**Kick-off: 150 W servo motor for placement machines**

A builder of surface-mount placement machines needs a small AC servo motor with a built-in absolute encoder for short, constant index moves. It will take 30,000 a year on a fixed-price contract. Motors stand in rows and must interchange.

**Given by the machine**
- Mounting: 30 h7 pilot, 2.5 mm high; two M4 cap screws (7 mm heads) opposite each other on a 46 mm circle. Neighbours close the sides, so the key must reach the screws from behind.
- Shaft: plain, 8 h6, ending 25 mm from the mounting face.
- Amplifier: three-phase 200 V, 1.8 A continuous, 5.7 A peak. Encoder: 5 V, RS-485, and a 3.6 V battery for counting turns with the power off.
- Cable: a four-way Micro-Fit 3.0 plug and a seven-way ZH plug in one hood, held by two M2 screws.
- Heat sink: an aluminium plate, 250 x 250 x 6 mm.

**Targets**
- 150 W: 0.477 N m at 3000 rpm; 1.43 N m peak; 6000 rpm top speed.
- 17-bit absolute position.
- Rotor inertia at most 6 x 10^-6 kg m2.
- Shaft load 78 N sideways, 5 mm from the end, with 54 N pushing inward; bearings good for 20,000 hours at 3000 rpm.
- A space 42 mm square, at most 105 mm behind the mounting face. On one side the outlet may stand out a further 15 mm, without its cable.
- At most 0.6 kg.
- Air of 0 to 40 °C; winding within class B (130 °C); IP55 except at the shaft opening.
- Factory cost at most 55 US dollars.

We have machining, presses, winding, moulding, welding, painting and assembly in house. Foundries, forges, extruders, gear cutters, sinterers, rubber and plastics moulders, sheet-metal shops, board assemblers, and magnet and bearing makers supply us.

# The design

**What the index moves ask for**

The rating is 0.477 N m x 314 rad/s = 150 W. The load at the shaft's end is the structural case, and peak torque the magnetic one. Heat decides the rest: 150 W from a 40 mm body leaves little copper, and the only good way out is through the flange into the plate.

**A slim rotor, driven directly**

Inertia grows with the fourth power of diameter, so I keep the rotor at 20.6 mm. The magnet gives 35 g x (10.3² + 8²)/2 mm² = 3.0 x 10^-6 kg m2, the steel core 1.8, and hub, disc, collar and ends about 0.5: some 5.3 x 10^-6 in all. A 26 mm rotor could have its stack cut to (20.6/26)² = 0.63 of the length, but its inertia would still be 1.6 times as large, and over the limit.

The magnet is one NdFeB ring, glued on and then magnetised with ten poles. Ten separate segments would each have to be placed true to a 0.3 mm air gap. The ring is one piece, and needs no sleeve: at 6000 rpm its hoop stress is 7600 x 0.00915² x 628² = 0.25 MPa, against a strength of some 80, and hot curing keeps the warm shaft from bursting it.

**Twelve short coils in a split core**

A four-pole distributed winding would carry each turn about 22 mm across each end, and the phases would overlap there. I allow 8 mm more length per end, which makes 110 mm behind the face. Coils round single teeth cross in about 7 mm. Twelve slots with ten poles give a winding factor of 0.933.

The core is a toothed star inside a separate yoke ring, each of 100 sheets of 0.35 mm electrical steel. The slots open outward, so coils wound and baked on a former slide on before the yoke does. A one-piece core would have to be wound through its 21.2 mm bore, with slot room lost to the needle. Bridges 0.3 mm thick join the tooth tips; they leak some flux and saturate.

Each phase has four coils of 51 turns. With about 1 T in the gap, the peak back-EMF constant of a phase is 2 x 204 x 0.933 x 1.0 x 0.035 x 0.01045 = 0.139 V s/rad. That gives 0.139 x 3/√2 = 0.295 N m/A, or 0.53 N m at 1.8 A. After leakage and drag I estimate 0.48 N m, and 1.46 at 5.7 A. At 6000 rpm the back-EMF between lines is 107 V, well under the supply.

**Getting the heat out**

A turn is about 91 mm long, so a phase has 18.6 m x 0.0172/0.099 = 3.2 ohms cold. Hot, the copper loses about 3 x 1.8² x 4.4 = 43 W. The current density is 18 A/mm², which is high, so the winding is potted in epoxy and its yoke shrunk into an aluminium frame. I estimate 115 °C in the winding and 125 °C at its hot spot.

**A closed body with four busy corners**

Bare square laminations could serve as the body and would give the stator more room, but a hundred sheet joints would have to be sealed for IP55. The frame is therefore a 6061 extrusion, bored to 36 mm, with 2 mm walls at its flats. Flutes in two opposite corners let the M4 heads and their key run along the motor. Two M3 x 55 bolts take the other corners and clamp front flange, frame and rear bracket together.

The cost aim decides the two end pieces. Milled from solid, they would lose roughly half their metal as chips. Die-cast in A380, they come with pockets and bosses, and only fits, faces and holes are machined. They have 1° of draft outside, 3° in the pockets and 0.5 mm of stock on turned faces.

**The shaft and its bearings**

Bearing centres are 52.5 mm apart, and the side load acts 24 mm ahead of the front one. The front bearing carries 78 x 76.5/52.5 = 114 N, the rear one 36 N. With the thrust, the front one's equivalent load is 0.56 x 114 + 1.8 x 54 = 161 N. An 8 x 19 x 6 bearing of about 2.2 kN would reach some 14,000 hours; a 608 of 3.3 kN reaches over 40,000. The rear 696 of 1.24 kN, under 36 N and up to 28 N of preload (68 N equivalent), passes 30,000.

A circlip passes inward thrust to the front bearing, which bears on the flange's shoulder. A retainer screwed into the pilot clamps its outer ring. The rear outer ring slides against a wave washer, because aluminium and steel grow differently.

The C45 shaft is weakest at the 7.6 mm relief at the rear of the front bearing's seat: 36 N x 49.9 mm / 43 mm³ = 42 MPa in bending. Peak torque adds 1430 N mm / 86 mm³ = 17 MPa of shear, which makes about 50 MPa together. With a notch factor of 3 that is 150 MPa; machined C45 endures about 250 in rotating bending.

**Seventeen bits behind a hot winding**

A magnetic sensor at the shaft's end would be simpler, but an error of 0.1° is 36 counts of 17 bits. I use a 26 mm glass disc, whose 256-line track is interpolated by 512 to 131,072 counts. The hub stops on a shoulder of the shaft, which sets an optical gap of 0.6 mm. The disc has 0.2 mm of play all round on its hub, so it can be centred on the turning shaft before it is bonded. A small magnet on the hub serves the battery-backed turn counter.

The detector sits on a PPS housing. A PBT ring keeps dust out and holds the emitter.

**One outlet, with no lead on the cover**

Flying leads fixed to the cover would have to be folded away blind. Instead, the receptacle's eleven pins pass straight through it: outside they take the cable's two plugs, inside they enter sockets in a moulded duct fixed to the bracket. Power and signal pins are 5.5 mm apart, face to face, and the earth pin makes first.

Three PTFE phase leads run from the winding's connection board through a silicone bush in the bracket, then in separate grooves of the duct. An earthed brass screen stands between them and the encoder. The earth lead is screwed to bare metal on the bracket. Seven thin leads join the main board to the duct.

**Making 30,000 a year**

Laminations and screen are stamped, and the screen is then bent on a multi-slide. Cover, duct, housing, dust ring, insulators and receptacle are injection moulded, mostly with 0.6° of draft; the cover needs one slide for its outlet window. Gaskets are die-cut. Shaft, hub and retainer are turned, and the shaft's fits are ground. Bearings, magnets, disc, optics, contacts, springs and screws are bought.

**Assembly and service**

1. Coils, yoke and connection board go on the star; the stator is shrunk into the frame and potted.
2. The rotor enters with the front flange. Rear bracket and through bolts follow.
3. Encoder, screen, duct and leads are fitted and tested in the open.
4. The cover goes on, and the receptacle plugs in last.

On the machine, the whole motor is exchanged: two M4 screws and one cable. Before motors interchange, a way to set each encoder's zero to the rotor's poles must be added. The encoder disc is bonded in place and is not a field spare.

**Check against the brief**

- Mounting and shaft: met, M4 on 46 mm and 8 h6 to 25 mm. The flange's own 30 h7 rim stands the pilot's full 2.5 mm. A lip on the retainer would clamp nothing and leave only 1.75 mm of that rim, so the retainer has none and ends 0.25 mm inside the pilot. The M4 heads pass the cover's rim only when held about 0.1 mm outward, which the open flutes allow.
- Cable, amplifier and battery connections: all present; the fit of the plugs is to be tested.
- Rated and peak torque: to be tested. The estimates are only 1 to 2% above target. Flux and drag must be worked out before release; a shortfall needs a longer stack, and inertia allows 5 mm.
- Top speed: voltage allows it; to be tested.
- 17-bit position: 256 x 512 gives the counts, but the interpolator, turn counter and RS-485 driver aren't in the model yet and must be chosen; accuracy to be tested.
- Inertia: met, about 5.3 of the 6 x 10^-6 kg m2 allowed.
- Shaft load: met, about 150 MPa at a notch with the peak torque, against 250. Bearing fatigue life: met, over 30,000 hours for the 20,000 asked. Grease life: not shown; the order must name a grease good for 20,000 hours at 95 °C.
- Space: met, 40.5 of 42 mm over cover and label, 94.5 of 105 mm behind the face; the capped outlet stands 11.9 mm beyond the frame, of 15.
- Mass: met, 0.5 of 0.6 kg.
- Class B: to be tested; the hot spot has about 5 K in hand, and if that goes, the stack must grow too.
- Air of 0 to 40 °C: to be tested. I expect about 95 °C at the bracket and 80 °C in the air round the encoder boards, so their parts must be chosen for it.
- IP55: to be tested. Sealant closes the frame's joints, and gaskets the cover and outlet. The shaft has no seal, as the brief allows.
- Cost: not costed. Die castings, former-wound coils and standard bearings serve it. The 55 US dollars must be checked with quotes and shop hours before the price is fixed.

design.py (build123d, millimetres) builds the pieces and their assembly, and ends with product, the parts list, where each made piece names the folder of its shop programs. Its other words: bodies: what moves as one, the first standing still; joins: how the copies of a body hold; joints: a tree, each at 0 in the pose drawn; loose: taken away before the rest moves; flexible: thin and springy; cables: drawn only; order: each copy with the way it comes from, and how far; show: about six seconds of the product at work; prop: only held or worked on; part_of: the larger machine; in_place: wound, tied or threaded where it sits; yearly: how many are made in a year; spec: the ratings, loads, sizes and flows of such a product; drives: what moves each axis; tolerances: datums, sizes and fits that matter, by piece. Part 1 of 2:

FILE: design.py
"""AC servo motor, 150 W, 200 V, 40 mm flange, with a 17-bit absolute encoder."""

from functools import cache
from math import asin, atan, cos, degrees, hypot, radians, sin, tan

from build123d import *


# ---- Outside
SQUARE, CORNER_R = 40, 3.5
FLUTE_R, FLUTE_EDGE_R = 3.6, 1.2  # room for the head of an M4 cap screw, and for its key
MOUNT_PCD, MOUNT_HOLE, MOUNT_ANGLES = 46, 4.3, (45, 225)  # 40 mm servo flange: two M4 screws
PILOT_D, PILOT_H = 30, 2.5  # 30 h7
SHAFT_D, SHAFT_OUT, TIP_CHAMFER = 8, 25, 0.5  # 8 h6, without a key
FLANGE_L, EAR_T, FRAME_L, BRACKET_L, REAR_L = 9.5, 4.5, 45, 8, 32
Z_BRACKET = REAR_L
Z_FRAME = Z_BRACKET + BRACKET_L
Z_FLANGE = Z_FRAME + FRAME_L
Z_FACE = Z_FLANGE + FLANGE_L
LEAD_IN = 0.3

# ---- Die castings and through bolts
STOCK, CAST_DRAFT, CORE_DRAFT, WEB_T = 0.5, 1, 3, 3
SPIGOT_D, SPIGOT_BORE, SPIGOT_H = 35.98, 34.4, 1.5  # both castings centre in the frame's bore
BOLT_PCD, BOLT_ANGLES, BOLT_L = 44, (135, 315), 55
BOLT_HOLE, BOLT_SINK_D, BOLT_SINK, BOLT_THREAD = 3.4, 6, 3.2, 7
FLANGE_HUB_D, SHOULDER_D, SHOULDER_T = 27, 19, 1.2
BRACKET_HUB_D, BRACKET_HOLE, BOSS_D, BOSS_TOP = 19, 11, 5, 6.4
M2_THREAD, M25_THREAD, EARTH_THREAD = 4.7, 4.7, 4.6  # the drills stay under the bosses' ends, for the cover's screws are open to the outside
EARTH_AT, LUG_ANGLE, LUG_T, LUG_L, LUG_H, LOCK_WASHER_T = (15.2, -9.4), -100, 0.8, 4.4, 5, 0.4

# ---- Bearings (bore, outside, width, inner ring's outside) and what holds them
FRONT_BEARING, REAR_BEARING = (8, 22, 7, 12.5), (6, 15, 5, 8.9)  # 608 and 696
Z_FRONT_BEARING, Z_REAR_BEARING = 87, 35.5
RETAINER_HOLE, RETAINER_SUNK = 11, 0.25  # it ends inside the pilot, whose rim keeps its full height
RETAINER_SEAT, RETAINER_PITCH, RETAINER_RELIEF = 24, 0.5, 1.2  # M24 x 0.5
RUN_OUT_W = 1
SPANNER_W, SPANNER_SPAN = 2.5, 13  # two notches for a tube spanner
RING_GROOVE, RING_T, RING_BACK, RING_LUG = 7.6, 0.8, 1.5, 3.2  # circlip DIN 471, 8 x 0.8
WAVE_D, WAVE_BORE, WAVE_T, WAVE_GAP, WAVE_FREE, WAVES = 14.6, 10.6, 0.2, 0.8, 1.5, 3  # 20 N once it has taken up the bearings' play

# ---- Stator: 12 slots; a toothed star inside a yoke ring. Its pieces are drawn with a tooth toward +x
SLOTS, SHEET_T, SHEETS, Z_STACK = 12, 0.35, 100, 45.5
STACK_L, HALF_SLOT = SHEETS * SHEET_T, 180 / SLOTS
STATOR_TURN = HALF_SLOT  # brings a tooth under the key
STATOR_D, STATOR_BORE, SHRINK_FIT = 36, 21.2, 0.06  # at its loosest the frame grips to 120 C
STOP_D, STOP_L, STATOR_LEAD = 35, 2.7, 0.5  # the collar in the frame that the stack stops on
TOOTH_W, SLOT_TOP, YOKE_BORE, SHEET_R, TOOTH_PLAY = 2.8, 11.4, 33, 0.2, 0.02  # warmed by 150 K, the yoke has 0.1 of play
BRIDGE_T, BRIDGE_W = 0.3, 2  # thin bridges join the tooth tips and saturate
KEY_W, KEY_H, KEY_ANGLE, KEYWAY_W, KEYWAY_H = 2, 0.7, 135, 2.3, 1
NIB_W, NIB_H, NIB_PLAY = 1.2, 0.5, 0.08  # one nib clocks the star in the yoke
LINER_T, LINER_R, LINER_CUFF, LINER_PLAY, FLAP_SHORT = 0.1, 0.2, 1.8, 0.015, 0.25  # the flaps lap by 2.1
COIL_R, TURN_R, WIRE_D, END_ANGLE = 0.2, 0.4, 0.41, 7.5  # a coil's ends stand this far to each side of its tooth
INSULATOR_H, SADDLE_END, SADDLE_LEAD, GATE_SUNK = 5, 16.4, 0.8, 0.6
TAB_W, TAB_PLAY, TAB_ANGLES = 2, 0.1, (0, 120, 210)  # unevenly spaced, so that the wiring board fits one way
WIRING_D, WIRING_BORE, WIRING_T, RIM_HOLE, LEAD_HOLE = 32.4, 21.6, 1, 1.4, 0.9
POTTING_D, POTTING_FRONT, POTTING_REAR, POTTING_STEP = 33.6, 5.5, 6.6, 2.5
LEAD_R, LEAD_ANGLES, LEAD_D = 14.8, (-30, -15, -2), 1.1  # where the phase leads leave the wiring board
LEAD_X, LEAD_WAY, BUSH_W, BUSH_L, BUSH_SQUEEZE = 16.3, 5.5, 2.8, 2, 0.4  # and where they pass the bracket
TOOTH_END, LINER_L = YOKE_BORE / 2 - TOOTH_PLAY, STACK_L + 2 * LINER_CUFF
Z_WIRING = Z_STACK - INSULATOR_H - WIRING_T

# ---- Rotor: one ring, magnetised with 10 poles after bonding
MAGNET_D, MAGNET_BORE = 20.6, 16
CORE_D, COLLAR_D, FRONT_NECK_D, REAR_NECK_D = 15.94, 17, 11, 8
BALANCE_LAND = 1.5  # the rotor is balanced by grinding on the collar and on the core's free end
JOURNAL_FIT, TAIL_D, TAIL_NECK_D, Z_TAIL, Z_TAIL_STEP = 0.005, 3.985, 5.8, 21.6, 34.5  # the journals are k5
FLAT_DEPTH, FLAT_L = 0.3, 3.8  # for the hub's set screw
RELIEF_W, RELIEF_DEPTH, CENTRE_D, JOURNAL_LEAD = 0.9, 0.2, 1.6, 0.5  # run-outs and centres for grinding
Z_TIP = Z_FACE + SHAFT_OUT

# ---- Encoder; its pieces are drawn with the optical head toward +x
HEAD_ANGLE, TRACK_R = 146, 10.8
ENCODER_D, RING_WALL, BAY_W, BAY_REACH, BAY_R = 28.8, 1, 10.4, 18.9, 2
POST_R, POST_ANGLES, POST_D, M2_HOLE, POST_SCREW_L = 15.6, (-55, 125), 4.8, 2.2, 20
HOUSING_T, HOUSING_HOLE, HOUSING_SPIGOT, HOUSING_SCREW_R, HOUSING_SCREW_L = 2, 8, 1.8, 10.3, 6
REGISTER_H, MOULD_PLAY, PEG_D, PEGS = 0.8, 0.1, 1.5, [(6.6, 9), (6.6, -9)]
BOARD_T, DETECTOR_FROM, DETECTOR_W, SENSOR_W, SENSOR_T = 1, 5, 22, 5, 0.9
GRATING_W, GRATING_T, OPTICAL_GAP, DISC_D, DISC_BORE, DISC_T = 4, 0.5, 0.6, 26, 10, 1  # tolerances, bearing play and heat take 0.5 of the gap at most
CENTRING_PLAY = 0.4  # the disc is centred on its tracks on the turning shaft, after the hub is locked
HUB_BORE, HUB_BARREL_D, HUB_BARREL, HUB_FLANGE_D, HUB_FLANGE_T, HUB_BOSS_L = 4, 7, 2.5, 13.5, 1, 8
HUB_BOSS_D = DISC_BORE - CENTRING_PLAY
SET_SCREW_AT, SET_SCREW_L, TURN_MAGNET_D, TURN_MAGNET_T, GLUE_PLAY = 3.6, 3, 6, 2, 0.06
DUST_RING_H, HOLDER_D, HOLDER_H, HOLDER_SEAT = 13, 6, 8.2, 4
LAMP_D, LAMP_RIM_D, LAMP_RIM_T, LAMP_L, LAMP_PITCH, LAMP_HOLE = 3, 3.8, 1, 5.2, 2.54, 0.9  # T-1 lamp
HEADER_R, HEADER_PITCH, HEADER_HOLE, PIN_TAIL = 15.9, 1.27, 0.65, 0.6  # 2 x 5 pins
HEADER_W, HEADER_PIN, STRIP_H, STRIP_L, PIN_ENTRY = 3.2, 0.4, 4.3, 6.8, 2.8  # and the socket strip that they plug into
SOCKET_AT, SOCKET_H, PLUG_OUT, SOCKET_PITCH, SIGNALS = (0, -8.6), 4.3, 2, 1, 7  # Molex Pico-Clasp
SOCKET_T, LOCK_W, LOCK_OUT = 3, 4.5, 1.5  # the hood for the plug's lock stands at the socket's side
Z_HOUSING = Z_BRACKET - HOUSING_T
Z_SENSOR = Z_HOUSING - BOARD_T
Z_DISC_SEAT = Z_SENSOR - SENSOR_T - GRATING_T - OPTICAL_GAP
Z_MAIN_BOARD = Z_HOUSING - DUST_RING_H

# ---- Encoder cover
COVER_PROUD, MOULD_DRAFT, GASKET_GAP = 0.2, 0.6, 1
COVER_L = REAR_L - GASKET_GAP
COVER_SCREWS, NOTCH_W, NOTCH_H = [(8.4, -16.2), (-7.6, 16.2)], 7.5, 1.3  # the far one is offset, so that the cover fits one way
COVER_WALL, COVER_FLOOR, ROOT_R = 1.5, 1.5, 0.4
GASKET_W, GASKET_T = 1.6, 1.6  # closed-cell silicone sponge, squeezed by 0.6, and by 0.25 at the worst
WELL_D, TUBE_D, COVER_SCREW_L = 5, 6, 25
SLEEVE_D, SLEEVE_BORE, SLEEVE_L, SLEEVE_GRIP = 4, 2.7, 21.5, 3  # steel sleeves carry the screws' force and set the squeeze
SLEEVE_SEAT, SLEEVE_SEAM = 3.9, 0.6  # split like spring pins, they close by what the seat is smaller
DOWEL_SEAT, DOWEL_DEPTH = 4.2, 0.5  # their ends place the cover on the bracket
WELL_DEPTH = REAR_L + DOWEL_DEPTH - SLEEVE_L

# ---- Outlet; its pieces are drawn with z pointing out of the cover
OUTLET_Y, OUTLET_Z, PAD_X = -2, 8.2, 20.3
PLATE_W, PLATE_H, PLATE_R, PLATE_T = 25.3, 14.3, 2.5, 1.6
FOOT_X, FOOT_W, FOOT_L, FOOT_H = 10.5, 3, 11, 1.2  # two feet limit the gasket's squeeze to 20 %
OUTLET_GASKET, OUTLET_GASKET_T = (16.4, 14, 2.7), 1.5  # it lies between the window and the screws
PLATE_FACE = FOOT_H + PLATE_T
WINDOW_W, WINDOW_H, WINDOW_R, WINDOW_PLAY, SPIGOT_BACK = 13.8, 11, 1.5, 0.3, 1
OUTLET_SCREW_X, OUTLET_HOLE, BLOCK_W, BLOCK_X, INSERT_D, INSERT_L = 9.6, 2.3, 4.8, 14.4, 3, 4
JACK_AF, JACK_H, JACK_STUD, JACK_THREAD = 3, 5, 6, 3.5  # M2 posts hold the receptacle, and take the screws of the cable's hood
BAY_FLOOR, BAY_WALL, BAY_LEAD, WEB_H = 1.4, 0.8, 0.25, 1
POWER_ROW, POWER_PITCH, POWER_PIN, CELL_W, CELL_KEY, CELL_DEPTH = 2.1, 3, 0.64, 2.65, 0.6, 6.6  # for a Molex Micro-Fit 3.0 plug, 43645-0400
RAMP_W, RAMP_H, RAMP_L = 1.4, 1.2, 2.4  # for its latch
SIGNAL_ROW, SIGNAL_PITCH, SIGNAL_PIN, ZH_OFFSET, ZH_DEPTH = -4, 1.5, 0.5, 0.5, 3.2  # for a JST ZH plug, ZHR-7; 5.5 from the power pins
ZH_W, ZH_H, ZH_L, ZH_RIM_W, ZH_RIM_T, ZH_KEY, ZH_KEY_X = 10.5, 2.5, 4.4, 11.7, 0.8, (0.6, 0.4), 3.75
POWER_ENDS, EARTH_ENDS, SIGNAL_ENDS = (-5, 6), (-5.9, 7.5), (-5.4, 4.2)  # earth makes first and breaks last at both ends
TONGUE_Y, TONGUE_W, TONGUE_T, TONGUE_END = -0.7, 11.4, 1, -6.8  # it finds the duct before the pins do, and parts power from signals
DUCT_FACE, DUCT_BACK, DUCT_WALL, DUCT_FOOT_T, DUCT_NOSE = -2.2, -5.4, 1, 2, 1
DUCT_HEAD_W, DUCT_HEAD_Y, DUCT_HEAD_BACK = 13.8, (-5.7, 5.4), -7
DUCT_SCREW, DUCT_SCREW_L, DUCT_EYE_D = (15.8, 8.6), 6, 4.4
BACKSTOP_X, BACKSTOP_T, BACKSTOP_L, BACKSTOP_H = 5.7, 1, 3, 6  # two ribs on the cover's floor take the push of the pins
FLAG_W, FLAG_L, FLAG_SUNK, CRIMP_D, CRIMP_L, SIGNAL_LEAD_D = 2, 3.6, 0.4, 1.5, 1.8, 0.6  # sockets on the power leads
SCREEN_T, SCREEN_X, SCREEN_STRAP, SCREEN_RELIEF, SCREEN_FLANGE = 0.2, (-4, 7.8), 1.6, 0.4, 3.2
CAP_BASE, CAP_BODY, CAP_R, CAP_STEP, CAP_L = (26.8, 15.8), (24.8, 13), 3.3, (2.6, 4.6), 9
CAP_DRIP_D, CAP_DRIP_H = 5.5, 2.4
CAP_WALL, CAP_X = 1, 20.5  # it grips the receptacle's plate by 0.25 a side

# ---- Labels (width, height, corner, height of the middle) and packing
LABEL_X, LABEL_T = 2.5, 0.1
RATING_LABEL, APPROVAL_LABEL = (21, 34.5, 1.2, 62.7), (21, 27, 0.5, 16.4)
WRAP_T, WRAP_L, BAND_T, Z_BAND = 0.1, 21, 1.2, 110

UP = (Align.CENTER, Align.CENTER, Align.MIN)
DOWN = (Align.CENTER, Align.CENTER, Align.MAX)


def polar(r, angle):
    return r * cos(radians(angle)), r * sin(radians(angle))


def slope(length, angle):
    return length * tan(radians(angle))


MOUNT_HOLES = [polar(MOUNT_PCD / 2, a) for a in MOUNT_ANGLES]
BOLTS = [polar(BOLT_PCD / 2, a) for a in BOLT_ANGLES]
POSTS = [polar(POST_R, a) for a in POST_ANGLES]
ENCODER_SCREWS = [polar(POST_R, HEAD_ANGLE + a) for a in POST_ANGLES]
HOUSING_SCREWS = [polar(HOUSING_SCREW_R, HEAD_ANGLE + a) for a in (90, 270)]
BOARD_LEADS = [polar(LEAD_R, a) for a in LEAD_ANGLES]
COIL_END_ANGLES = [2 * HALF_SLOT * k + side * END_ANGLE for k in range(SLOTS) for side in (-1, 1)]
COIL_END_R = (WIRING_D - RIM_HOLE + WIRE_D) / 2 + 0.02
EARTH_PIN, *PHASE_PINS = POWER_PINS = [((k - 1.5) * POWER_PITCH, POWER_ROW) for k in range(4)]
SIGNAL_PINS = [(((SIGNALS - 1) / 2 - k) * SIGNAL_PITCH, SIGNAL_ROW) for k in range(SIGNALS)]
LEADS = [(LEAD_X, OUTLET_Y + x) for x, _ in PHASE_PINS]
HEADER_PINS = [(HEADER_R + i * HEADER_PITCH / 2, k * HEADER_PITCH) for k in (2, 1, 0, -1, -2) for i in (-1, 1)]
LAMP_LEADS = [(TRACK_R, s * LAMP_PITCH / 2) for s in (1, -1)]


# ---------------------------------------------------------------- shared sketches
def half_section(*points):
    """A (radius, z) outline to revolve about z."""
    with BuildSketch(Plane.XZ) as s:
        Polygon(*points, align=None)
    return s.sketch


def body_outline(z, grow=0.0):
    """The square with two round and two fluted corners, grown all round."""
    half, reach = SQUARE / 2 + grow, 10
    with BuildSketch() as s:
        RectangleRounded(2 * half, 2 * half, CORNER_R + grow)
        with Locations(*[(x * (1 + reach / abs(x)), y * (1 + reach / abs(y))) for x, y in MOUNT_HOLES]):
            RectangleRounded(2 * (reach + FLUTE_R - grow), 2 * (reach + FLUTE_R - grow), FLUTE_R - grow, mode=Mode.SUBTRACT)
        edges = [v for v in s.vertices() if v.X * v.Y > 0 and max(abs(v.X), abs(v.Y)) > half - 0.01]
        fillet(edges, max(FLUTE_EDGE_R + grow, 0.5))
    return s.sketch.moved(Location((0, 0, z)))


def rounded(w, h, r, z, x=0.0, y=0.0):
    with BuildSketch(Plane.XY.offset(z)) as s:
        with Locations((x, y)):
            RectangleRounded(w, h, r)
    return s.sketch


def encoder_outline(inset=0.0, ears=POSTS):
    """The encoder's circle with its bay for the header and its two ears."""
    with BuildSketch() as s:
        Circle(ENCODER_D / 2 - inset)
        RectangleRounded(BAY_REACH - inset, BAY_W - 2 * inset, BAY_R - inset, align=(Align.MIN, Align.CENTER))
        if ears:
            SlotCenterPoint((0, 0), ears[0], POST_D)
        inner = [v for v in s.vertices() if abs(hypot(v.X, v.Y) - ENCODER_D / 2 + inset) < 0.01 and abs(v.Y) > 1]
        fillet(inner, 0.8)
    return s.sketch


def half_slot(inset, lap=0.0):
    """Corners of the half slot beside the tooth that lies along +x: at the tooth's root and end, then in the slot's middle at the yoke and at the bridge."""
    spread = (HALF_SLOT - degrees(asin(TOOTH_W / 2 / TOOTH_END))) / 2
    sides = [(HALF_SLOT, SLOT_TOP + inset), (90, TOOTH_W / 2 + inset), (HALF_SLOT - spread, TOOTH_END * cos(radians(spread)) - inset - lap), (HALF_SLOT + 90, -inset)]  # normal, distance
    corners = []
    for (a, p), (b, q) in zip(sides, sides[1:] + sides[:1]):
        (x0, y0), (x1, y1), across = polar(p, b - 90), polar(q, a + 90), sin(radians(b - a))
        corners.append(Vector((x0 + x1) / across, (y0 + y1) / across))
    return corners


def coil_side():
    """Section of one side of a coil, inside its liner."""
    return half_slot(LINER_T + 2 * LINER_PLAY, LINER_T + LINER_PLAY)


# ---------------------------------------------------------------- housing
@cache
def flange_casting():
    """The front flange as it leaves the die; z = 0 is its finished rear face."""
    top, deep = FLANGE_L + STOCK, FLANGE_L - WEB_T
    seat, end = Z_FRONT_BEARING - Z_FLANGE, FLANGE_L + PILOT_H + STOCK
    nose, hub = -SPIGOT_H - STOCK, seat - SHOULDER_T
    with BuildPart() as p:
        extrude(body_outline(top), -(top + STOCK), taper=CAST_DRAFT)
        extrude(rounded(SQUARE, SQUARE, CORNER_R, top), -(EAR_T + STOCK), taper=CAST_DRAFT)
        revolve(half_section((0, top), (PILOT_D / 2 + STOCK + 0.1, top), (PILOT_D / 2 + STOCK, end), (0, end)), Axis.Z)
        revolve(half_section((0, nose), (SPIGOT_D / 2 + STOCK, nose), (SPIGOT_D / 2 + STOCK + 0.1, -STOCK), (0, -STOCK)), Axis.Z)
        # Room for the front end of the winding, and a pocket that keeps the walls even
        revolve(half_section((0, nose), (SPIGOT_BORE / 2, nose), (SPIGOT_BORE / 2 - slope(deep - nose, CORE_DRAFT), deep),
                             (FLANGE_HUB_D / 2 + slope(deep - hub, CORE_DRAFT), deep), (FLANGE_HUB_D / 2, hub), (0, hub)), Axis.Z, mode=Mode.SUBTRACT)
        fillet([e for e in p.edges().filter_by(GeomType.CIRCLE) if abs(e.center().Z - deep) < 0.01], 0.8)
        # Cored bearing bore
        r, tapped, step = FRONT_BEARING[1] / 2 - STOCK, (RETAINER_SEAT - RETAINER_PITCH) / 2, seat + FRONT_BEARING[2] + STOCK
        revolve(half_section((0, hub), (SHOULDER_D / 2 - STOCK - 0.1, hub), (SHOULDER_D / 2 - STOCK, seat + STOCK), (r - 0.25, seat + STOCK), (r + 0.15, step),
                             (tapped - STOCK - 0.15, step), (tapped - STOCK, end), (0, end)), Axis.Z, mode=Mode.SUBTRACT)
    return p.part


def flange_bore(thread=RETAINER_SEAT):
    """(radius, z) of the retainer's thread, the bearing's seat and its shoulder, from the front."""
    end, seat = FLANGE_L + PILOT_H, Z_FRONT_BEARING - Z_FLANGE
    mouth, r, step = RETAINER_SEAT / 2 + 0.1, FRONT_BEARING[1] / 2, seat + FRONT_BEARING[2] + 0.1 - RUN_OUT_W
    return [(mouth, end), (thread / 2, end - mouth + thread / 2), (thread / 2, step), (r + LEAD_IN, step), (r, step - LEAD_IN), (r, seat), (SHOULDER_D / 2, seat), (SHOULDER_D / 2, 0)]


def spigot_cut(z, way):
    """What the lathe takes from a joint face at z and from the spigot that rises from it along way."""
    r, end = SPIGOT_D / 2, z + way * SPIGOT_H
    return half_section((SQUARE, z), (r, z), (r, end - way * LEAD_IN), (r - LEAD_IN, end), (SPIGOT_BORE / 2 - 1, end), (SPIGOT_BORE / 2 - 1, end + way), (SQUARE, end + way))


def make_front_flange():
    bore = flange_bore()
    end, pilot = bore[0][1], PILOT_D / 2
    with BuildPart() as p:
        add(flange_casting())
        revolve(spigot_cut(0, -1), Axis.Z, mode=Mode.SUBTRACT)
        revolve(half_section((SQUARE, FLANGE_L), (SQUARE, end + 1), (0, end + 1), (0, 0), *bore[::-1], (pilot - 0.2, end), (pilot, end - 0.2), (pilot, FLANGE_L)),
                Axis.Z, mode=Mode.SUBTRACT)
        with Locations((0, 0, bore[2][1])):  # the thread's run-out
            Cylinder(bore[0][0], RUN_OUT_W, align=UP, mode=Mode.SUBTRACT)
        with Locations(*MOUNT_HOLES):
            Hole(MOUNT_HOLE / 2)
        with Locations(*BOLTS):  # M3
            Cylinder(3 / 2, BOLT_THREAD, align=UP, mode=Mode.SUBTRACT)
    return p.part


def frame_section(bore):
    with BuildSketch() as s:
        add(body_outline(0))
        Circle(bore / 2, mode=Mode.SUBTRACT)
        with Locations(*BOLTS):
            Circle(BOLT_HOLE / 2, mode=Mode.SUBTRACT)
        with Locations(Rot(0, 0, KEY_ANGLE)):  # clocks the stator
            RectangleRounded(STATOR_D / 2 + KEYWAY_H, KEYWAY_W, 0.4, align=(Align.MIN, Align.CENTER), mode=Mode.SUBTRACT)
    return s.sketch


def frame_bore():
    """(radius, z) of the stator's seat and its stop, from the rear; and of the seat of the flange's spigot, from the front."""
    r, stop = STATOR_D / 2, Z_STACK + STACK_L - Z_FRAME
    seat = [(r + STATOR_LEAD, 0), (r, STATOR_LEAD), (r, stop), (STOP_D / 2, stop), (STOP_D / 2, stop + STOP_L)]
    return seat, [(r + LEAD_IN, FRAME_L), (r, FRAME_L - LEAD_IN), (r, stop + STOP_L)]


def make_frame():
    seat, register = frame_bore()
    with BuildPart() as p:
        extrude(frame_section(STOP_D), FRAME_L)
        revolve(half_section((0, 0), *seat, *register[::-1], (0, FRAME_L)), Axis.Z, mode=Mode.SUBTRACT)
    return p.part


@cache
def bracket_casting():
    """The rear bracket as it leaves the die; z = 0 is its finished rear face."""
    top, nose = BRACKET_L + STOCK, BRACKET_L + SPIGOT_H + STOCK
    hub, floor = Z_REAR_BEARING + REAR_BEARING[2] - Z_BRACKET, Z_REAR_BEARING - WAVE_GAP - Z_BRACKET
    with BuildPart() as p:
        extrude(body_outline(top), -(top + STOCK), taper=CAST_DRAFT)
        revolve(half_section((0, top), (SPIGOT_D / 2 + STOCK + 0.1, top), (SPIGOT_D / 2 + STOCK, nose), (0, nose)), Axis.Z)
        # Pocket round the bearing hub, with a boss under each tapped hole
        revolve(half_section((0, nose), (SPIGOT_BORE / 2, nose), (SPIGOT_BORE / 2 - slope(nose - WEB_T, CORE_DRAFT), WEB_T),
                             (BRACKET_HUB_D / 2 + slope(hub - WEB_T, CORE_DRAFT), WEB_T), (BRACKET_HUB_D / 2, hub + STOCK), (0, hub + STOCK)), Axis.Z, mode=Mode.SUBTRACT)
        with Locations(*[(x, y, WEB_T) for x, y in ENCODER_SCREWS + HOUSING_SCREWS + COVER_SCREWS + [EARTH_AT, DUCT_SCREW]]):
            Cone(BOSS_D / 2 + slope(BOSS_TOP - WEB_T, CORE_DRAFT), BOSS_D / 2, BOSS_TOP - WEB_T, align=UP)
        fillet([e for e in p.edges() if abs(e.bounding_box().min.Z - WEB_T) + abs(e.bounding_box().max.Z - WEB_T) < 0.01], 0.6)
        # Cored bearing bore
        r, hole = REAR_BEARING[1] / 2 - STOCK, BRACKET_HOLE / 2 - STOCK
        revolve(half_section((0, -STOCK), (hole - 0.15, -STOCK), (hole + 0.1, floor + STOCK), (r - 0.2, floor + STOCK), (r + 0.15, hub + STOCK), (0, hub + STOCK)),
                Axis.Z, mode=Mode.SUBTRACT)
    return p.part


def bracket_bore():
    """(radius, z) of the rear bearing's seat and the encoder's register, from the front."""
    hub, floor = Z_REAR_BEARING + REAR_BEARING[2] - Z_BRACKET, Z_REAR_BEARING - WAVE_GAP - Z_BRACKET
    r, hole = REAR_BEARING[1] / 2, BRACKET_HOLE / 2
    return [(r + LEAD_IN, hub), (r, hub - LEAD_IN), (r, floor), (hole, floor), (hole, LEAD_IN), (hole + LEAD_IN, 0)]


def make_rear_bracket():
    bore = bracket_bore()
    hub = bore[0][1]
    with BuildPart() as p:
        add(bracket_casting())
        revolve(spigot_cut(BRACKET_L, 1), Axis.Z, mode=Mode.SUBTRACT)
        revolve(half_section((0, hub + 1), (BRACKET_HUB_D / 2 + 1, hub + 1), (BRACKET_HUB_D / 2 + 1, hub), *bore, (SQUARE, 0), (SQUARE, -1), (0, -1)), Axis.Z, mode=Mode.SUBTRACT)
        with Locations(*BOLTS):
            Hole(BOLT_HOLE / 2)
            Cylinder(BOLT_SINK_D / 2, BOLT_SINK, align=UP, mode=Mode.SUBTRACT)
        with Locations(*ENCODER_SCREWS, *HOUSING_SCREWS, DUCT_SCREW):  # M2
            Cylinder(2 / 2, M2_THREAD, align=UP, mode=Mode.SUBTRACT)
        with Locations(*COVER_SCREWS):  # M2.5
            Cylinder(2.5 / 2, M25_THREAD, align=UP, mode=Mode.SUBTRACT)
            Cylinder(DOWEL_SEAT / 2, DOWEL_DEPTH, align=UP, mode=Mode.SUBTRACT)
        with Locations(EARTH_AT):  # M3
            Cylinder(3 / 2, EARTH_THREAD, align=UP, mode=Mode.SUBTRACT)
        with BuildSketch():  # way for the phase leads
            SlotCenterPoint(LEADS[1], LEADS[2], BUSH_W)
        extrude(amount=LEAD_WAY, mode=Mode.SUBTRACT)
    return p.part


def retainer_profile():
    """(radius, z) of the outside and of the inside, from the face that bears on the bearing (z = 0)."""
    top = Z_FACE + PILOT_H - RETAINER_SUNK - Z_FRONT_BEARING - FRONT_BEARING[2]
    plug, hole = RETAINER_SEAT / 2, RETAINER_HOLE / 2
    outside = [(plug - LEAD_IN, 0), (plug, LEAD_IN), (plug, top - LEAD_IN), (plug - LEAD_IN, top)]
    inside = [(SHOULDER_D / 2, 0), (SHOULDER_D / 2, RETAINER_RELIEF), (hole, RETAINER_RELIEF), (hole, top - 0.5), (hole + 0.5, top)]
    return outside, inside


def make_bearing_retainer():
    """Screwed into the pilot, with thread locker, until it clamps the front bearing's outer ring."""
    outside, inside = retainer_profile()
    with BuildPart() as p:
        revolve(half_section(*outside, *inside[::-1]), Axis.Z)
        Box(SPANNER_W, SPANNER_SPAN, outside[-1][1], align=UP, mode=Mode.SUBTRACT)
    return p.part


# ---------------------------------------------------------------- stator
def make_tooth_lamination():
    with BuildPart() as p:
        with BuildSketch() as s:
            RegularPolygon(SLOT_TOP, SLOTS, major_radius=False)
            with PolarLocations(0, SLOTS):
                Rectangle(YOKE_BORE / 2, TOOTH_W, align=(Align.MIN, Align.CENTER))
            Circle(TOOTH_END, mode=Mode.INTERSECT)
            with PolarLocations(STATOR_BORE / 2 + BRIDGE_T, SLOTS, HALF_SLOT):
                Rectangle(2, BRIDGE_W, align=(Align.MIN, Align.CENTER), mode=Mode.SUBTRACT)
            with Locations(Rot(0, 0, KEY_ANGLE - STATOR_TURN)):
                Rectangle(TOOTH_END + NIB_H, NIB_W, align=(Align.MIN, Align.CENTER))
            fillet([v for v in s.vertices() if abs(v.Y) > 0.01], SHEET_R)
            Circle(STATOR_BORE / 2, mode=Mode.SUBTRACT)
        extrude(amount=SHEET_T)
    return p.part


def make_yoke_lamination():
    with BuildPart() as p:
        with BuildSketch():
            Circle((STATOR_D + SHRINK_FIT) / 2)
            with Locations(Rot(0, 0, KEY_ANGLE - STATOR_TURN)):
                RectangleRounded(STATOR_D / 2 + KEY_H, KEY_W, LEAD_IN, align=(Align.MIN, Align.CENTER))
                RectangleRounded(TOOTH_END + NIB_H + NIB_PLAY, NIB_W + 2 * NIB_PLAY, SHEET_R, align=(Align.MIN, Align.CENTER), mode=Mode.SUBTRACT)
            Circle(YOKE_BORE / 2, mode=Mode.SUBTRACT)
        extrude(amount=SHEET_T)
    return p.part


def liner_path():
    """The liner's inside, from the edge of its inner flap round the coil's side to the edge of its outer flap."""
    root, end, back, bridge = half_slot(LINER_T + LINER_PLAY)
    _, inner_end, inner_back, _ = half_slot(LINER_T + LINER_PLAY, LINER_T + LINER_PLAY)
    along = (back - end).normalized()
    return [inner_back - along * FLAP_SHORT, inner_end, root, bridge, back, end + along * LINER_R]


def make_slot_liner():
    """Polyester tape, wrapped right round one side of a coil: it parts the wire from tooth, yoke and the next coil."""
    with BuildPart() as p:
        with BuildSketch():
            with BuildLine():
                FilletPolyline(*liner_path(), radius=LINER_R)
                offset(amount=LINER_T, side=Side.RIGHT)
            make_face()
        extrude(amount=LINER_L, dir=(0, 0, 1))
    return p.part


def make_end_insulator(tabs=()):
    """A ring with a saddle on each tooth's end, over which the coil turns; z = 0 lies on the stack. The saddles' sloping ends lead the yoke on."""
    bore, lean, crown = STATOR_BORE / 2, slope(INSULATOR_H, MOULD_DRAFT), LINER_CUFF + TURN_R
    with BuildPart() as saddle:
        with BuildSketch(Plane.XZ):
            Polygon((bore + 0.3, 0), (SADDLE_END, 0), (SADDLE_END, crown - SADDLE_LEAD), (SADDLE_END - SADDLE_LEAD, crown), (bore + 0.3, crown), align=None)
        extrude(amount=TOOTH_W / 2, both=True)
        fillet(saddle.edges().filter_by(Axis.X).group_by(Axis.Z)[-1], TURN_R)
    with BuildPart() as p:
        revolve(half_section((bore, 0), (SLOT_TOP, 0), (SLOT_TOP - lean, INSULATOR_H), (bore + lean, INSULATOR_H)), Axis.Z)
        with PolarLocations(0, SLOTS):
            add(saddle.part)
        with Locations((SADDLE_END, 0)):  # the gated saddle is shorter, so that its scar stays clear of the yoke
            Box(2 * GATE_SUNK, 2 * TOOTH_W, crown, align=UP, mode=Mode.SUBTRACT)
        for angle in tabs:
            with BuildSketch(Plane.XY.offset(INSULATOR_H)):
                with BuildLine():
                    CenterArc((0, 0), (bore + SLOT_TOP) / 2, angle - degrees(TAB_W / (bore + SLOT_TOP)), 2 * degrees(TAB_W / (bore + SLOT_TOP)))
                trace(line_width=SLOT_TOP - bore - 2 * lean)
            extrude(amount=WIRING_T, dir=(0, 0, 1))
    return p.part


def end_turn(section):
    """A section of a coil's side, at z = 0, carried over the saddle."""
    corner = coil_side()[0].Y - TURN_R
    with BuildPart() as p:
        revolve(section, Axis((0, corner, 0), (1, 0, 0)), 90)
        extrude(section.rotate(Axis((0, corner, 0), (1, 0, 0)), 90), corner, dir=(0, -1, 0))
        mirror(about=Plane.XZ)
    return p.part


def make_coil():
    """51 turns, wound in layers on a former and baked solid; z = 0 is the stack's rear end."""
    with BuildSketch() as side:
        Polygon(*coil_side(), align=None)
        fillet(side.vertices(), COIL_R)
    with BuildPart() as p:
        extrude(side.sketch.moved(Location((0, 0, -LINER_CUFF))), LINER_L)
        mirror(about=Plane.XZ)
        with Locations((0, 0, STACK_L + LINER_CUFF), Location((0, 0, -LINER_CUFF), (180, 0, 0))):
            add(end_turn(side.sketch))
        Hole(SLOT_TOP)  # the end turns lie against the insulator's ring
        with Locations(*[(*polar(COIL_END_R, a), Z_WIRING - Z_STACK - 0.2) for a in COIL_END_ANGLES[:2]]):
            Cylinder(WIRE_D / 2, 3, align=UP)
    return p.part


def wiring_board_blank():
    with BuildSketch() as s:
        Circle(WIRING_D / 2)
        Circle(WIRING_BORE / 2, mode=Mode.SUBTRACT)
        with Locations(*[Rot(0, 0, -a) for a in TAB_ANGLES]):
            RectangleRounded(SLOT_TOP + 0.4, TAB_W + 2 * TAB_PLAY, 0.5, align=(Align.MIN, Align.CENTER), mode=Mode.SUBTRACT)
    return s.sketch


def make_wiring_board():
    """It sits on the rear insulator's tabs; then each coil end is folded from outside into a plated half hole in its rim, and soldered."""
    with BuildPart() as p:
        extrude(wiring_board_blank(), WIRING_T)
        with Locations(*[polar(WIRING_D / 2, a) for a in COIL_END_ANGLES]):
            Hole(RIM_HOLE / 2)
        with Locations(*BOARD_LEADS):
            Hole(LEAD_HOLE / 2)
    return p.part


def make_encapsulation(wired=False):
    """The resin round one end of the winding; z = 0 lies on the yoke. It is drawn in under vacuum, and fills the slots too"""
    r, yoke, board, top = POTTING_D / 2, YOKE_BORE / 2, WIRING_D / 2, INSULATOR_H + WIRING_T
    _, end, back, bridge = coil_side()
    corner, grow = end.Y - TURN_R, 0.02
    with BuildSketch() as taken:  # what one coil's end takes up
        Polygon((SLOT_TOP - 0.4, corner), (end.X + grow, corner), (end.X + grow, end.Y), back + Vector(grow, grow), (SLOT_TOP - 0.4, bridge.Y - grow), align=None)
    if wired:  # this end is turned over, and holds the wiring board
        wide, cap = STATOR_D / 2, [(r, POTTING_REAR), (STATOR_BORE / 2, POTTING_REAR), (STATOR_BORE / 2, top), (board, top), (board, INSULATOR_H)]
    else:  # this one stays clear of the flange's hub
        wide, cap = STOP_D / 2, [(r, POTTING_FRONT), (FLANGE_HUB_D / 2 + 1, POTTING_FRONT), (FLANGE_HUB_D / 2 + 0.5, INSULATOR_H)]
    with BuildPart() as p:
        revolve(half_section((yoke, 0), (wide, 0), (wide, POTTING_STEP), (r, POTTING_STEP), *cap, (SLOT_TOP, INSULATOR_H), (SLOT_TOP, LINER_CUFF), (yoke, LINER_CUFF)), Axis.Z)
        with Locations((0, 0, LINER_CUFF)):
            with PolarLocations(0, SLOTS):
                add(end_turn(taken.sketch), mode=Mode.SUBTRACT)
        if wired:
            with Locations(*[polar(COIL_END_R, a) for a in COIL_END_ANGLES]):
                Cylinder(WIRE_D / 2 + grow, top + 0.2, align=UP, mode=Mode.SUBTRACT)
            with Locations(*[(x, -y, top) for x, y in BOARD_LEADS]):
                Cylinder(LEAD_D / 2 + 0.05, 1, align=UP, mode=Mode.SUBTRACT)
    return p.part


def make_lead_bush():
    """Squeezed in the bracket, it grips and insulates the phase leads. It is slit from the side to each hole, and clips over them"""
    with BuildPart() as p:
        with BuildSketch():
            SlotCenterToCenter(2 * POWER_PITCH, BUSH_W + BUSH_SQUEEZE, rotation=90)
            with GridLocations(1, POWER_PITCH, 1, len(LEADS)):
                Circle(LEAD_D / 2, mode=Mode.SUBTRACT)
        extrude(amount=BUSH_L)
    return p.part


# ---------------------------------------------------------------- rotor
def shaft_steps():
    """(diameter, z from, z to) of each step of the shaft, from its tail (z = 0)."""
    shoulder, rear, front, core = Z_DISC_SEAT + HUB_BARREL, Z_REAR_BEARING + REAR_BEARING[2], Z_FRONT_BEARING + FRONT_BEARING[2], Z_STACK + STACK_L
    ends = {"tail": (TAIL_D, shoulder - RELIEF_W), "tail relief": (HUB_BORE - 2 * RELIEF_DEPTH, shoulder), "tail neck": (TAIL_NECK_D, Z_TAIL_STEP),
            "rear journal": (REAR_BEARING[0] + JOURNAL_FIT, rear - RELIEF_W), "rear relief": (REAR_BEARING[0] - 2 * RELIEF_DEPTH, rear),
            "rear neck": (REAR_NECK_D, Z_STACK - BALANCE_LAND), "core": (CORE_D, core - RELIEF_W), "core relief": (CORE_D - 2 * RELIEF_DEPTH, core), "collar": (COLLAR_D, core + BALANCE_LAND),
            "front neck": (FRONT_NECK_D, Z_FRONT_BEARING), "front relief": (FRONT_BEARING[0] - 2 * RELIEF_DEPTH, Z_FRONT_BEARING + RELIEF_W),
            "front journal": (FRONT_BEARING[0] + JOURNAL_FIT, front), "groove": (RING_GROOVE, front + RELIEF_W), "output": (SHAFT_D, Z_TIP)}
    starts = [Z_TAIL] + [z for _, z in ends.values()]
    return {name: (d, start - Z_TAIL, end - Z_TAIL) for (name, (d, end)), start in zip(ends.items(), starts)}


def make_shaft():
    steps, centre = shaft_steps(), CENTRE_D / 2 / tan(radians(30))
    length = steps["output"][2]
    outline = [(d / 2, z + JOURNAL_LEAD * (name == "rear journal" and z == start)) for name, (d, start, end) in steps.items() for z in (start, end)]
    with BuildPart() as p:
        revolve(half_section((0, centre), (CENTRE_D / 2, 0), *outline, (CENTRE_D / 2, length), (0, length - centre)), Axis.Z)
        rim = lambda d, z: [e for e in p.edges().filter_by(GeomType.CIRCLE) if abs(e.radius - d / 2) + abs(e.center().Z - z) < 0.001]
        chamfer([e for name in ("tail", "core") for e in rim(*steps[name][:2])], LEAD_IN)
        chamfer(rim(SHAFT_D, length), TIP_CHAMFER)
        with Locations((0, FLAT_DEPTH - TAIL_D / 2)):
            Box(TAIL_D, TAIL_D, FLAT_L, align=(Align.CENTER, Align.MAX, Align.MIN), mode=Mode.SUBTRACT)
    return p.part


def make_magnet_ring():
    with BuildPart() as p:
        add(make_ring(MAGNET_D, MAGNET_BORE, STACK_L))
        chamfer(p.edges().filter_by(GeomType.CIRCLE), 0.2)
    return p.part


def make_ring(outside, bore, height):
    with BuildPart() as p:
        with BuildSketch():
            Circle(outside / 2)
            Circle(bore / 2, mode=Mode.SUBTRACT)
        extrude(amount=height)
    return p.part


def ball_row(width, split, play):
    """The balls, drawn as one ridge that runs in the outer ring's raceway."""
    r, half = split / 2 + play, width / 4 + play
    return half_section((r - 0.3, width / 2 - half), (r + 0.6, width / 2 - half), (r + 0.6, width / 2 + half), (r - 0.3, width / 2 + half))


def make_inner_ring(bore, outside, width, split):
    with BuildPart() as p:
        add(make_ring(split, bore, width))
        chamfer([e for e in p.edges().filter_by(GeomType.CIRCLE) if e.radius < bore / 2 + 0.01], 0.2)
        revolve(ball_row(width, split, 0), Axis.Z)
    return p.part


def make_outer_ring(bore, outside, width, split):
    with BuildPart() as p:
        add(make_ring(outside, split + 0.1, width))
        chamfer([e for e in p.edges().filter_by(GeomType.CIRCLE) if e.radius > outside / 2 - 0.01], LEAD_IN)
        revolve(ball_row(width, split, 0.03), Axis.Z, mode=Mode.SUBTRACT)
        with Locations((0, 0, 0), (0, 0, width)):  # the shields lie below the faces
            Cylinder(0.86 * outside / 2, 0.5, mode=Mode.SUBTRACT)
    return p.part


def make_circlip():
    r, offset = RING_GROOVE / 2, RING_BACK / 4
    with BuildPart() as p:
        with BuildSketch():
            with Locations((-offset, 0)):
                Circle(r + RING_BACK - offset)
            RectangleRounded(r + RING_LUG, 5.6, 1, align=(Align.MIN, Align.CENTER))
            Circle(r, mode=Mode.SUBTRACT)
            Rectangle(2 * r + RING_LUG, 0.8, align=(Align.MIN, Align.CENTER), mode=Mode.SUBTRACT)
            with Locations(*[(r + RING_LUG / 2, y) for y in (-1.6, 1.6)]):  # for the pliers
                Circle(0.6, mode=Mode.SUBTRACT)
        extrude(amount=RING_T)
    return p.part


def make_wave_washer():
    """Drawn at its free height about z = 0, so that it reaches into both its seats."""
    swing, count = (WAVE_FREE - WAVE_T) / 2, 12 * WAVES
    with BuildPart() as p:
        for k in range(count):
            for angle in (360 * k / count, 360 * (k + 1) / count):
                with BuildSketch(Plane.XZ.rotated((0, 0, angle))):
                    with Locations(((WAVE_D + WAVE_BORE) / 4, swing * cos(radians(WAVES * angle)))):
                        Rectangle((WAVE_D - WAVE_BORE) / 2, WAVE_T)
            loft(ruled=True)
    return p.part


# ---------------------------------------------------------------- encoder
def make_encoder_housing():
    """z = 0 lies on the bracket; the detector's side is below."""
    register = ENCODER_D / 2 - RING_WALL - MOULD_PLAY
    with BuildPart() as p:
        extrude(encoder_outline(), -HOUSING_T)
        Cylinder(BRACKET_HOLE / 2 - 0.03, HOUSING_SPIGOT, align=UP)
        chamfer(p.edges().group_by(Axis.Z)[-1], LEAD_IN)
        with BuildSketch(Plane.XY.offset(-HOUSING_T)):  # centres the dust ring
            Circle(register)
            Circle(register - RING_WALL, mode=Mode.SUBTRACT)
            with Locations((DETECTOR_FROM, 0)):
                Rectangle(ENCODER_D, ENCODER_D, align=(Align.MIN, Align.CENTER), mode=Mode.SUBTRACT)
        extrude(amount=-REGISTER_H)
        with Locations(*[(x, y, -HOUSING_T) for x, y in PEGS]):
            Cylinder(PEG_D / 2 - 0.07, BOARD_T + 0.2, align=DOWN)
        extrude(rounded(3, 6.8, 0.5, -HOUSING_T, HEADER_R), PIN_TAIL + 0.3, mode=Mode.SUBTRACT)  # room for the header's tails
        Hole(HOUSING_HOLE / 2)
        with Locations(*POSTS, (0, HOUSING_SCREW_R), (0, -HOUSING_SCREW_R)):
            Hole(M2_HOLE / 2)
    return p.part


def make_detector_board():
    with BuildPart() as p:
        with BuildSketch() as s:
            add(encoder_outline(RING_WALL + 0.2, None))
            with Locations((DETECTOR_FROM, 0)):
                Rectangle(BAY_REACH, DETECTOR_W, align=(Align.MIN, Align.CENTER), mode=Mode.INTERSECT)
            fillet(s.vertices().group_by(Axis.X)[0], 1)
            with Locations(*PEGS):
                Circle(PEG_D / 2, mode=Mode.SUBTRACT)
            with Locations(*HEADER_PINS):
                Circle(HEADER_HOLE / 2, mode=Mode.SUBTRACT)
        extrude(amount=BOARD_T)
    return p.part


def make_plate(width, thickness):
    with BuildPart() as p:
        Box(width, width, thickness, align=UP)
    return p.part


def make_stacking_header():
    """z = 0 lies on the detector board; the pins run up into the socket strip."""
    mouth = Z_SENSOR - Z_MAIN_BOARD - STRIP_H
    with BuildPart() as p:
        with Locations((0, 0, 0), (0, 0, mouth - 1.5)):
            Box(HEADER_W, 5 * HEADER_PITCH, 1, align=UP)
        with Locations(*[(x - HEADER_R, y, -BOARD_T - PIN_TAIL) for x, y in HEADER_PINS]):
            Box(HEADER_PIN, HEADER_PIN, BOARD_T + PIN_TAIL + mouth + PIN_ENTRY, align=UP)
    return p.part


def make_socket_strip():
    """z = 0 lies on the main board."""
    with BuildPart() as p:
        Box(HEADER_W, STRIP_L, STRIP_H, align=UP)
        with Locations(*[(x - HEADER_R, y) for x, y in HEADER_PINS]):
            Box(HEADER_PIN, HEADER_PIN, BOARD_T + PIN_TAIL, align=DOWN)
            with Locations((0, 0, STRIP_H)):
                Box(HEADER_PIN, HEADER_PIN, PIN_ENTRY + 0.6, align=DOWN, mode=Mode.SUBTRACT)
    return p.part


def hub_profile():
    """(radius, z) of the outside and of the inside, from the magnet's end; z = 0 is the disc's seat."""
    boss, flange, barrel, bore, pocket = HUB_BOSS_D / 2, HUB_FLANGE_D / 2, HUB_BARREL_D / 2, HUB_BORE / 2, (TURN_MAGNET_D + GLUE_PLAY) / 2
    end, floor = -HUB_BOSS_L, TURN_MAGNET_T - HUB_BOSS_L
    outside = [(boss - LEAD_IN, end), (boss, end + LEAD_IN), (boss, 0), (flange, 0), (flange, HUB_FLANGE_T), (barrel, HUB_FLANGE_T), (barrel, HUB_BARREL - LEAD_IN), (barrel - LEAD_IN, HUB_BARREL)]
    inside = [(pocket + LEAD_IN, end), (pocket, end + LEAD_IN), (pocket, floor), (bore, floor), (bore, HUB_BARREL - LEAD_IN), (bore + LEAD_IN, HUB_BARREL)]
    return outside, inside


def make_disc_hub():
    """Stops on the shaft's shoulder, which sets the optical gap; its set screw bears on the tail's flat."""
    outside, inside = hub_profile()
    with BuildPart() as p:
        revolve(half_section(*outside, *inside[::-1]), Axis.Z)
        with BuildSketch(Plane.XZ):  # M2.5
            with Locations((0, -SET_SCREW_AT)):
                Circle(2.5 / 2)
        extrude(amount=HUB_BOSS_D, mode=Mode.SUBTRACT)
    return p.part


def make_turn_magnet():
    with BuildPart() as p:
        Cylinder(TURN_MAGNET_D / 2, TURN_MAGNET_T, align=UP)
        chamfer(p.edges().filter_by(GeomType.CIRCLE), 0.15)
    return p.part


def make_dust_ring():
    """Shuts the room round the disc and holds the emitter; z = 0 lies on the main board."""
    lean = slope(DUST_RING_H, MOULD_DRAFT)
    with BuildPart() as p:
        extrude(encoder_outline(-lean), DUST_RING_H, taper=MOULD_DRAFT)
        extrude(encoder_outline(RING_WALL + lean, None), DUST_RING_H, taper=-MOULD_DRAFT, mode=Mode.SUBTRACT)
        chord = 2 * ((ENCODER_D / 2 - RING_WALL * 0.6) ** 2 - TRACK_R**2) ** 0.5
        extrude(rounded(RING_WALL + 0.1, chord, 0.2, 0, TRACK_R), HOLDER_H - 1, taper=MOULD_DRAFT)
        with Locations((TRACK_R, 0)):
            Cone(HOLDER_D / 2, HOLDER_D / 2 - slope(HOLDER_H, MOULD_DRAFT), HOLDER_H, align=UP)
            Cone(LAMP_RIM_D / 2 + 1.5 * MOULD_PLAY, LAMP_RIM_D / 2 + MOULD_PLAY, HOLDER_SEAT, align=UP, mode=Mode.SUBTRACT)
            Cone(LAMP_D / 2 + 2 * MOULD_PLAY, LAMP_D / 2 + MOULD_PLAY, HOLDER_H, align=UP, mode=Mode.SUBTRACT)
        with Locations(*POSTS):
            Cone(M2_HOLE / 2 + lean, M2_HOLE / 2, DUST_RING_H, align=UP, mode=Mode.SUBTRACT)
    return p.part


def make_emitter():
    """z = 0 is the underside of its rim."""
    with BuildPart() as p:
        Cylinder(LAMP_D / 2, LAMP_L, align=UP)
        fillet(p.edges().group_by(Axis.Z)[-1], LAMP_D / 2 - 0.1)
        Cylinder(LAMP_RIM_D / 2, LAMP_RIM_T, align=UP)
        with GridLocations(1, LAMP_PITCH, 1, 2):
            Box(0.5, 0.5, HOLDER_SEAT - LAMP_RIM_T + BOARD_T + PIN_TAIL, align=DOWN)
    return p.part


MAIN_BOARD_HOLES = [(x, -y) for x, y in POSTS]  # the board lies face down


def make_main_board():
    with BuildPart() as p:
        with BuildSketch():
            add(encoder_outline(0, MAIN_BOARD_HOLES))
            for places, d in ((MAIN_BOARD_HOLES, M2_HOLE), (HEADER_PINS, HEADER_HOLE), (LAMP_LEADS, LAMP_HOLE)):
                with Locations(*places):
                    Circle(d / 2, mode=Mode.SUBTRACT)
        extrude(amount=BOARD_T)
    return p.part

def make_harness_socket():
    with BuildPart() as p:
        Box((SIGNALS + 2) * SOCKET_PITCH, SOCKET_T, SOCKET_H, align=UP)
        Box(LOCK_W, SOCKET_T / 2 + LOCK_OUT, SOCKET_H, align=(Align.CENTER, Align.MAX, Align.MIN))
        with Locations((0, 0, 1.3)):
            Box((SIGNALS + 1) * SOCKET_PITCH, 1.9, SOCKET_H, align=UP, mode=Mode.SUBTRACT)
        with Locations((0, 0.6, 1.3)):  # key
            Box(0.6, 0.7, SOCKET_H - 1.3, align=UP)
    return p.part


def make_harness_plug():
    """z = 0 lies on the socket's mouth."""
    with BuildPart() as p:
        Box((SIGNALS + 2) * SOCKET_PITCH, 2.8, PLUG_OUT, align=UP)
        Box((SIGNALS + 1) * SOCKET_PITCH, 1.9, SOCKET_H - 1.4, align=DOWN)
        with Locations((0, 0.6, 0)):  # keyway
            Box(0.7, 0.8, SOCKET_H, align=DOWN, mode=Mode.SUBTRACT)
    return p.part


# ---------------------------------------------------------------- cover and outlet
def cover_grow(z):
    return COVER_PROUD - slope(COVER_L - z, MOULD_DRAFT)


OUTLET = Plane((PAD_X, OUTLET_Y, OUTLET_Z), (0, 1, 0), (1, 0, 0))
OUTLET_SCREWS = [(s * OUTLET_SCREW_X, 0) for s in (1, -1)]
BLOCK_HOLES = [(x, y) for x, _ in OUTLET_SCREWS for y in (0, -INSERT_D - 1.2)]


def notches(grow, z):
    with BuildSketch(Plane.XY.offset(z)) as s:
        for x, y in COVER_SCREWS:
            SlotCenterPoint((x, y * 1.2), (x, y), NOTCH_W + 2 * grow)
    return s.sketch


def make_encoder_cover():
    shelf, loose = WELL_DEPTH + COVER_WALL, COVER_L - WELL_DEPTH - SLEEVE_GRIP
    with BuildPart() as backstop:
        extrude(rounded(BACKSTOP_L, BACKSTOP_T + 0.1, 0.1, 0, -BACKSTOP_L / 2), BACKSTOP_H, taper=MOULD_DRAFT)
        with Locations(Location((0, 0, BACKSTOP_H), (0, 60, 0))):  # leads the duct's head in
            Box(BACKSTOP_H, BACKSTOP_H, 1.4, mode=Mode.SUBTRACT)
    with BuildPart() as room:
        extrude(body_outline(COVER_L, COVER_PROUD - COVER_WALL), COVER_FLOOR - COVER_L, taper=MOULD_DRAFT)
        fillet(room.edges().group_by(Axis.Z)[0], ROOT_R)
        extrude(notches(COVER_WALL - 0.2, COVER_FLOOR), NOTCH_H, taper=10, mode=Mode.SUBTRACT)
        with Locations(*[(x, y, COVER_FLOOR) for x, y in COVER_SCREWS]):  # screw wells
            Cone(WELL_D / 2 + 1.15, WELL_D / 2 + 1, shelf - COVER_FLOOR, align=UP, mode=Mode.SUBTRACT)
        with Locations(*[(x, y, shelf) for x, y in COVER_SCREWS]):  # a tube on each well, which runs into the wall
            Cone(TUBE_D / 2 + slope(COVER_L - shelf, MOULD_DRAFT), TUBE_D / 2, COVER_L - shelf, align=UP, mode=Mode.SUBTRACT)
        with BuildSketch(Plane.XY.offset(COVER_FLOOR)):  # blocks for the inserts
            with Locations(*[(BLOCK_X, OUTLET_Y + x) for x, _ in OUTLET_SCREWS]):
                RectangleRounded(SQUARE / 2 - BLOCK_X, BLOCK_W, 0.6, align=(Align.MIN, Align.CENTER))
        extrude(amount=OUTLET_Z + INSERT_D - COVER_FLOOR, taper=MOULD_DRAFT, mode=Mode.SUBTRACT)
        with Locations(*[(PAD_X + DUCT_HEAD_BACK - 2 * MOULD_PLAY, OUTLET_Y + side * BACKSTOP_X, COVER_FLOOR) for side in (1, -1)]):
            add(backstop.part, mode=Mode.SUBTRACT)
    with BuildPart() as p:
        extrude(body_outline(COVER_L, COVER_PROUD), -COVER_L, taper=MOULD_DRAFT)
        fillet(p.edges().group_by(Axis.Z)[0], 0.5)
        extrude(OUTLET * rounded(PLATE_W, PLATE_H, PLATE_R, 0), -1)  # flat seat for the receptacle
        add(room.part, mode=Mode.SUBTRACT)
        extrude(notches(0, 0), NOTCH_H, taper=10, mode=Mode.SUBTRACT)  # each screw well opens in a notch that runs out at the side
        with Locations(*COVER_SCREWS):
            Cone(WELL_D / 2 + 0.1, WELL_D / 2 - 0.05, WELL_DEPTH, align=UP, mode=Mode.SUBTRACT)
            Hole(SLEEVE_SEAT / 2)
        with Locations(*[(x, y, COVER_L) for x, y in COVER_SCREWS]):  # drafted beyond the sleeve's seat
            Cone(SLEEVE_SEAT / 2, SLEEVE_SEAT / 2 + slope(loose, MOULD_DRAFT), loose, align=DOWN, mode=Mode.SUBTRACT)
        # Window for the receptacle, and two blind holes in each block: one takes an insert, the other cores it out
        extrude(OUTLET * rounded(WINDOW_W + WINDOW_PLAY, WINDOW_H + WINDOW_PLAY, WINDOW_R, 0), -2.5, mode=Mode.SUBTRACT)
        with Locations(OUTLET):
            with Locations(*BLOCK_HOLES):
                Cylinder(INSERT_D / 2, INSERT_L + 1, align=DOWN, mode=Mode.SUBTRACT)
    return p.part


def make_cover_gasket():
    with BuildPart() as p:
        with BuildSketch():
            add(body_outline(0))
            add(body_outline(0, -GASKET_W), mode=Mode.SUBTRACT)
            with Locations(*COVER_SCREWS):  # an eye round each sleeve keeps it in place
                Circle(TUBE_D / 2 + 0.2)
                Circle(SLEEVE_D / 2, mode=Mode.SUBTRACT)
        extrude(amount=GASKET_T)
    return p.part


def make_outlet_gasket():
    with BuildPart() as p:
        extrude(rounded(*OUTLET_GASKET, 0), OUTLET_GASKET_T)
        extrude(rounded(WINDOW_W, WINDOW_H, WINDOW_R, 0), OUTLET_GASKET_T, mode=Mode.SUBTRACT)
    return p.part


def make_pin(width, ends, square=True):
    """A pin with a point at each end, in its place along the outlet's z."""
    with BuildPart() as p:
        with BuildSketch(Plane.XY.offset(ends[0])):
            Rectangle(width, width) if square else Circle(width / 2)
        extrude(amount=ends[1] - ends[0])
        chamfer(p.edges().group_by(Axis.Z)[0] + p.edges().group_by(Axis.Z)[-1], width / 4)
    return p.part


def outlet_pins():
    """The phase pins, the earth pin and the signal pins, each with its places."""
    return [(make_pin(POWER_PIN, POWER_ENDS), PHASE_PINS), (make_pin(POWER_PIN, EARTH_ENDS), [EARTH_PIN]), (make_pin(SIGNAL_PIN, SIGNAL_ENDS, False), SIGNAL_PINS)]


def zh_section(z, play=0.0):
    """A ZH plug with its two keys, as it lies on the signal pins."""
    with BuildSketch(Plane.XY.offset(z)) as s:
        with Locations((0, SIGNAL_ROW + ZH_OFFSET)):
            Rectangle(ZH_W + 2 * play, ZH_H + 2 * play)
            with Locations((-ZH_KEY_X, ZH_H / 2), (ZH_KEY_X, ZH_H / 2)):
                Rectangle(ZH_KEY[0] + 2 * play, 2 * (ZH_KEY[1] + play))
    return s.sketch
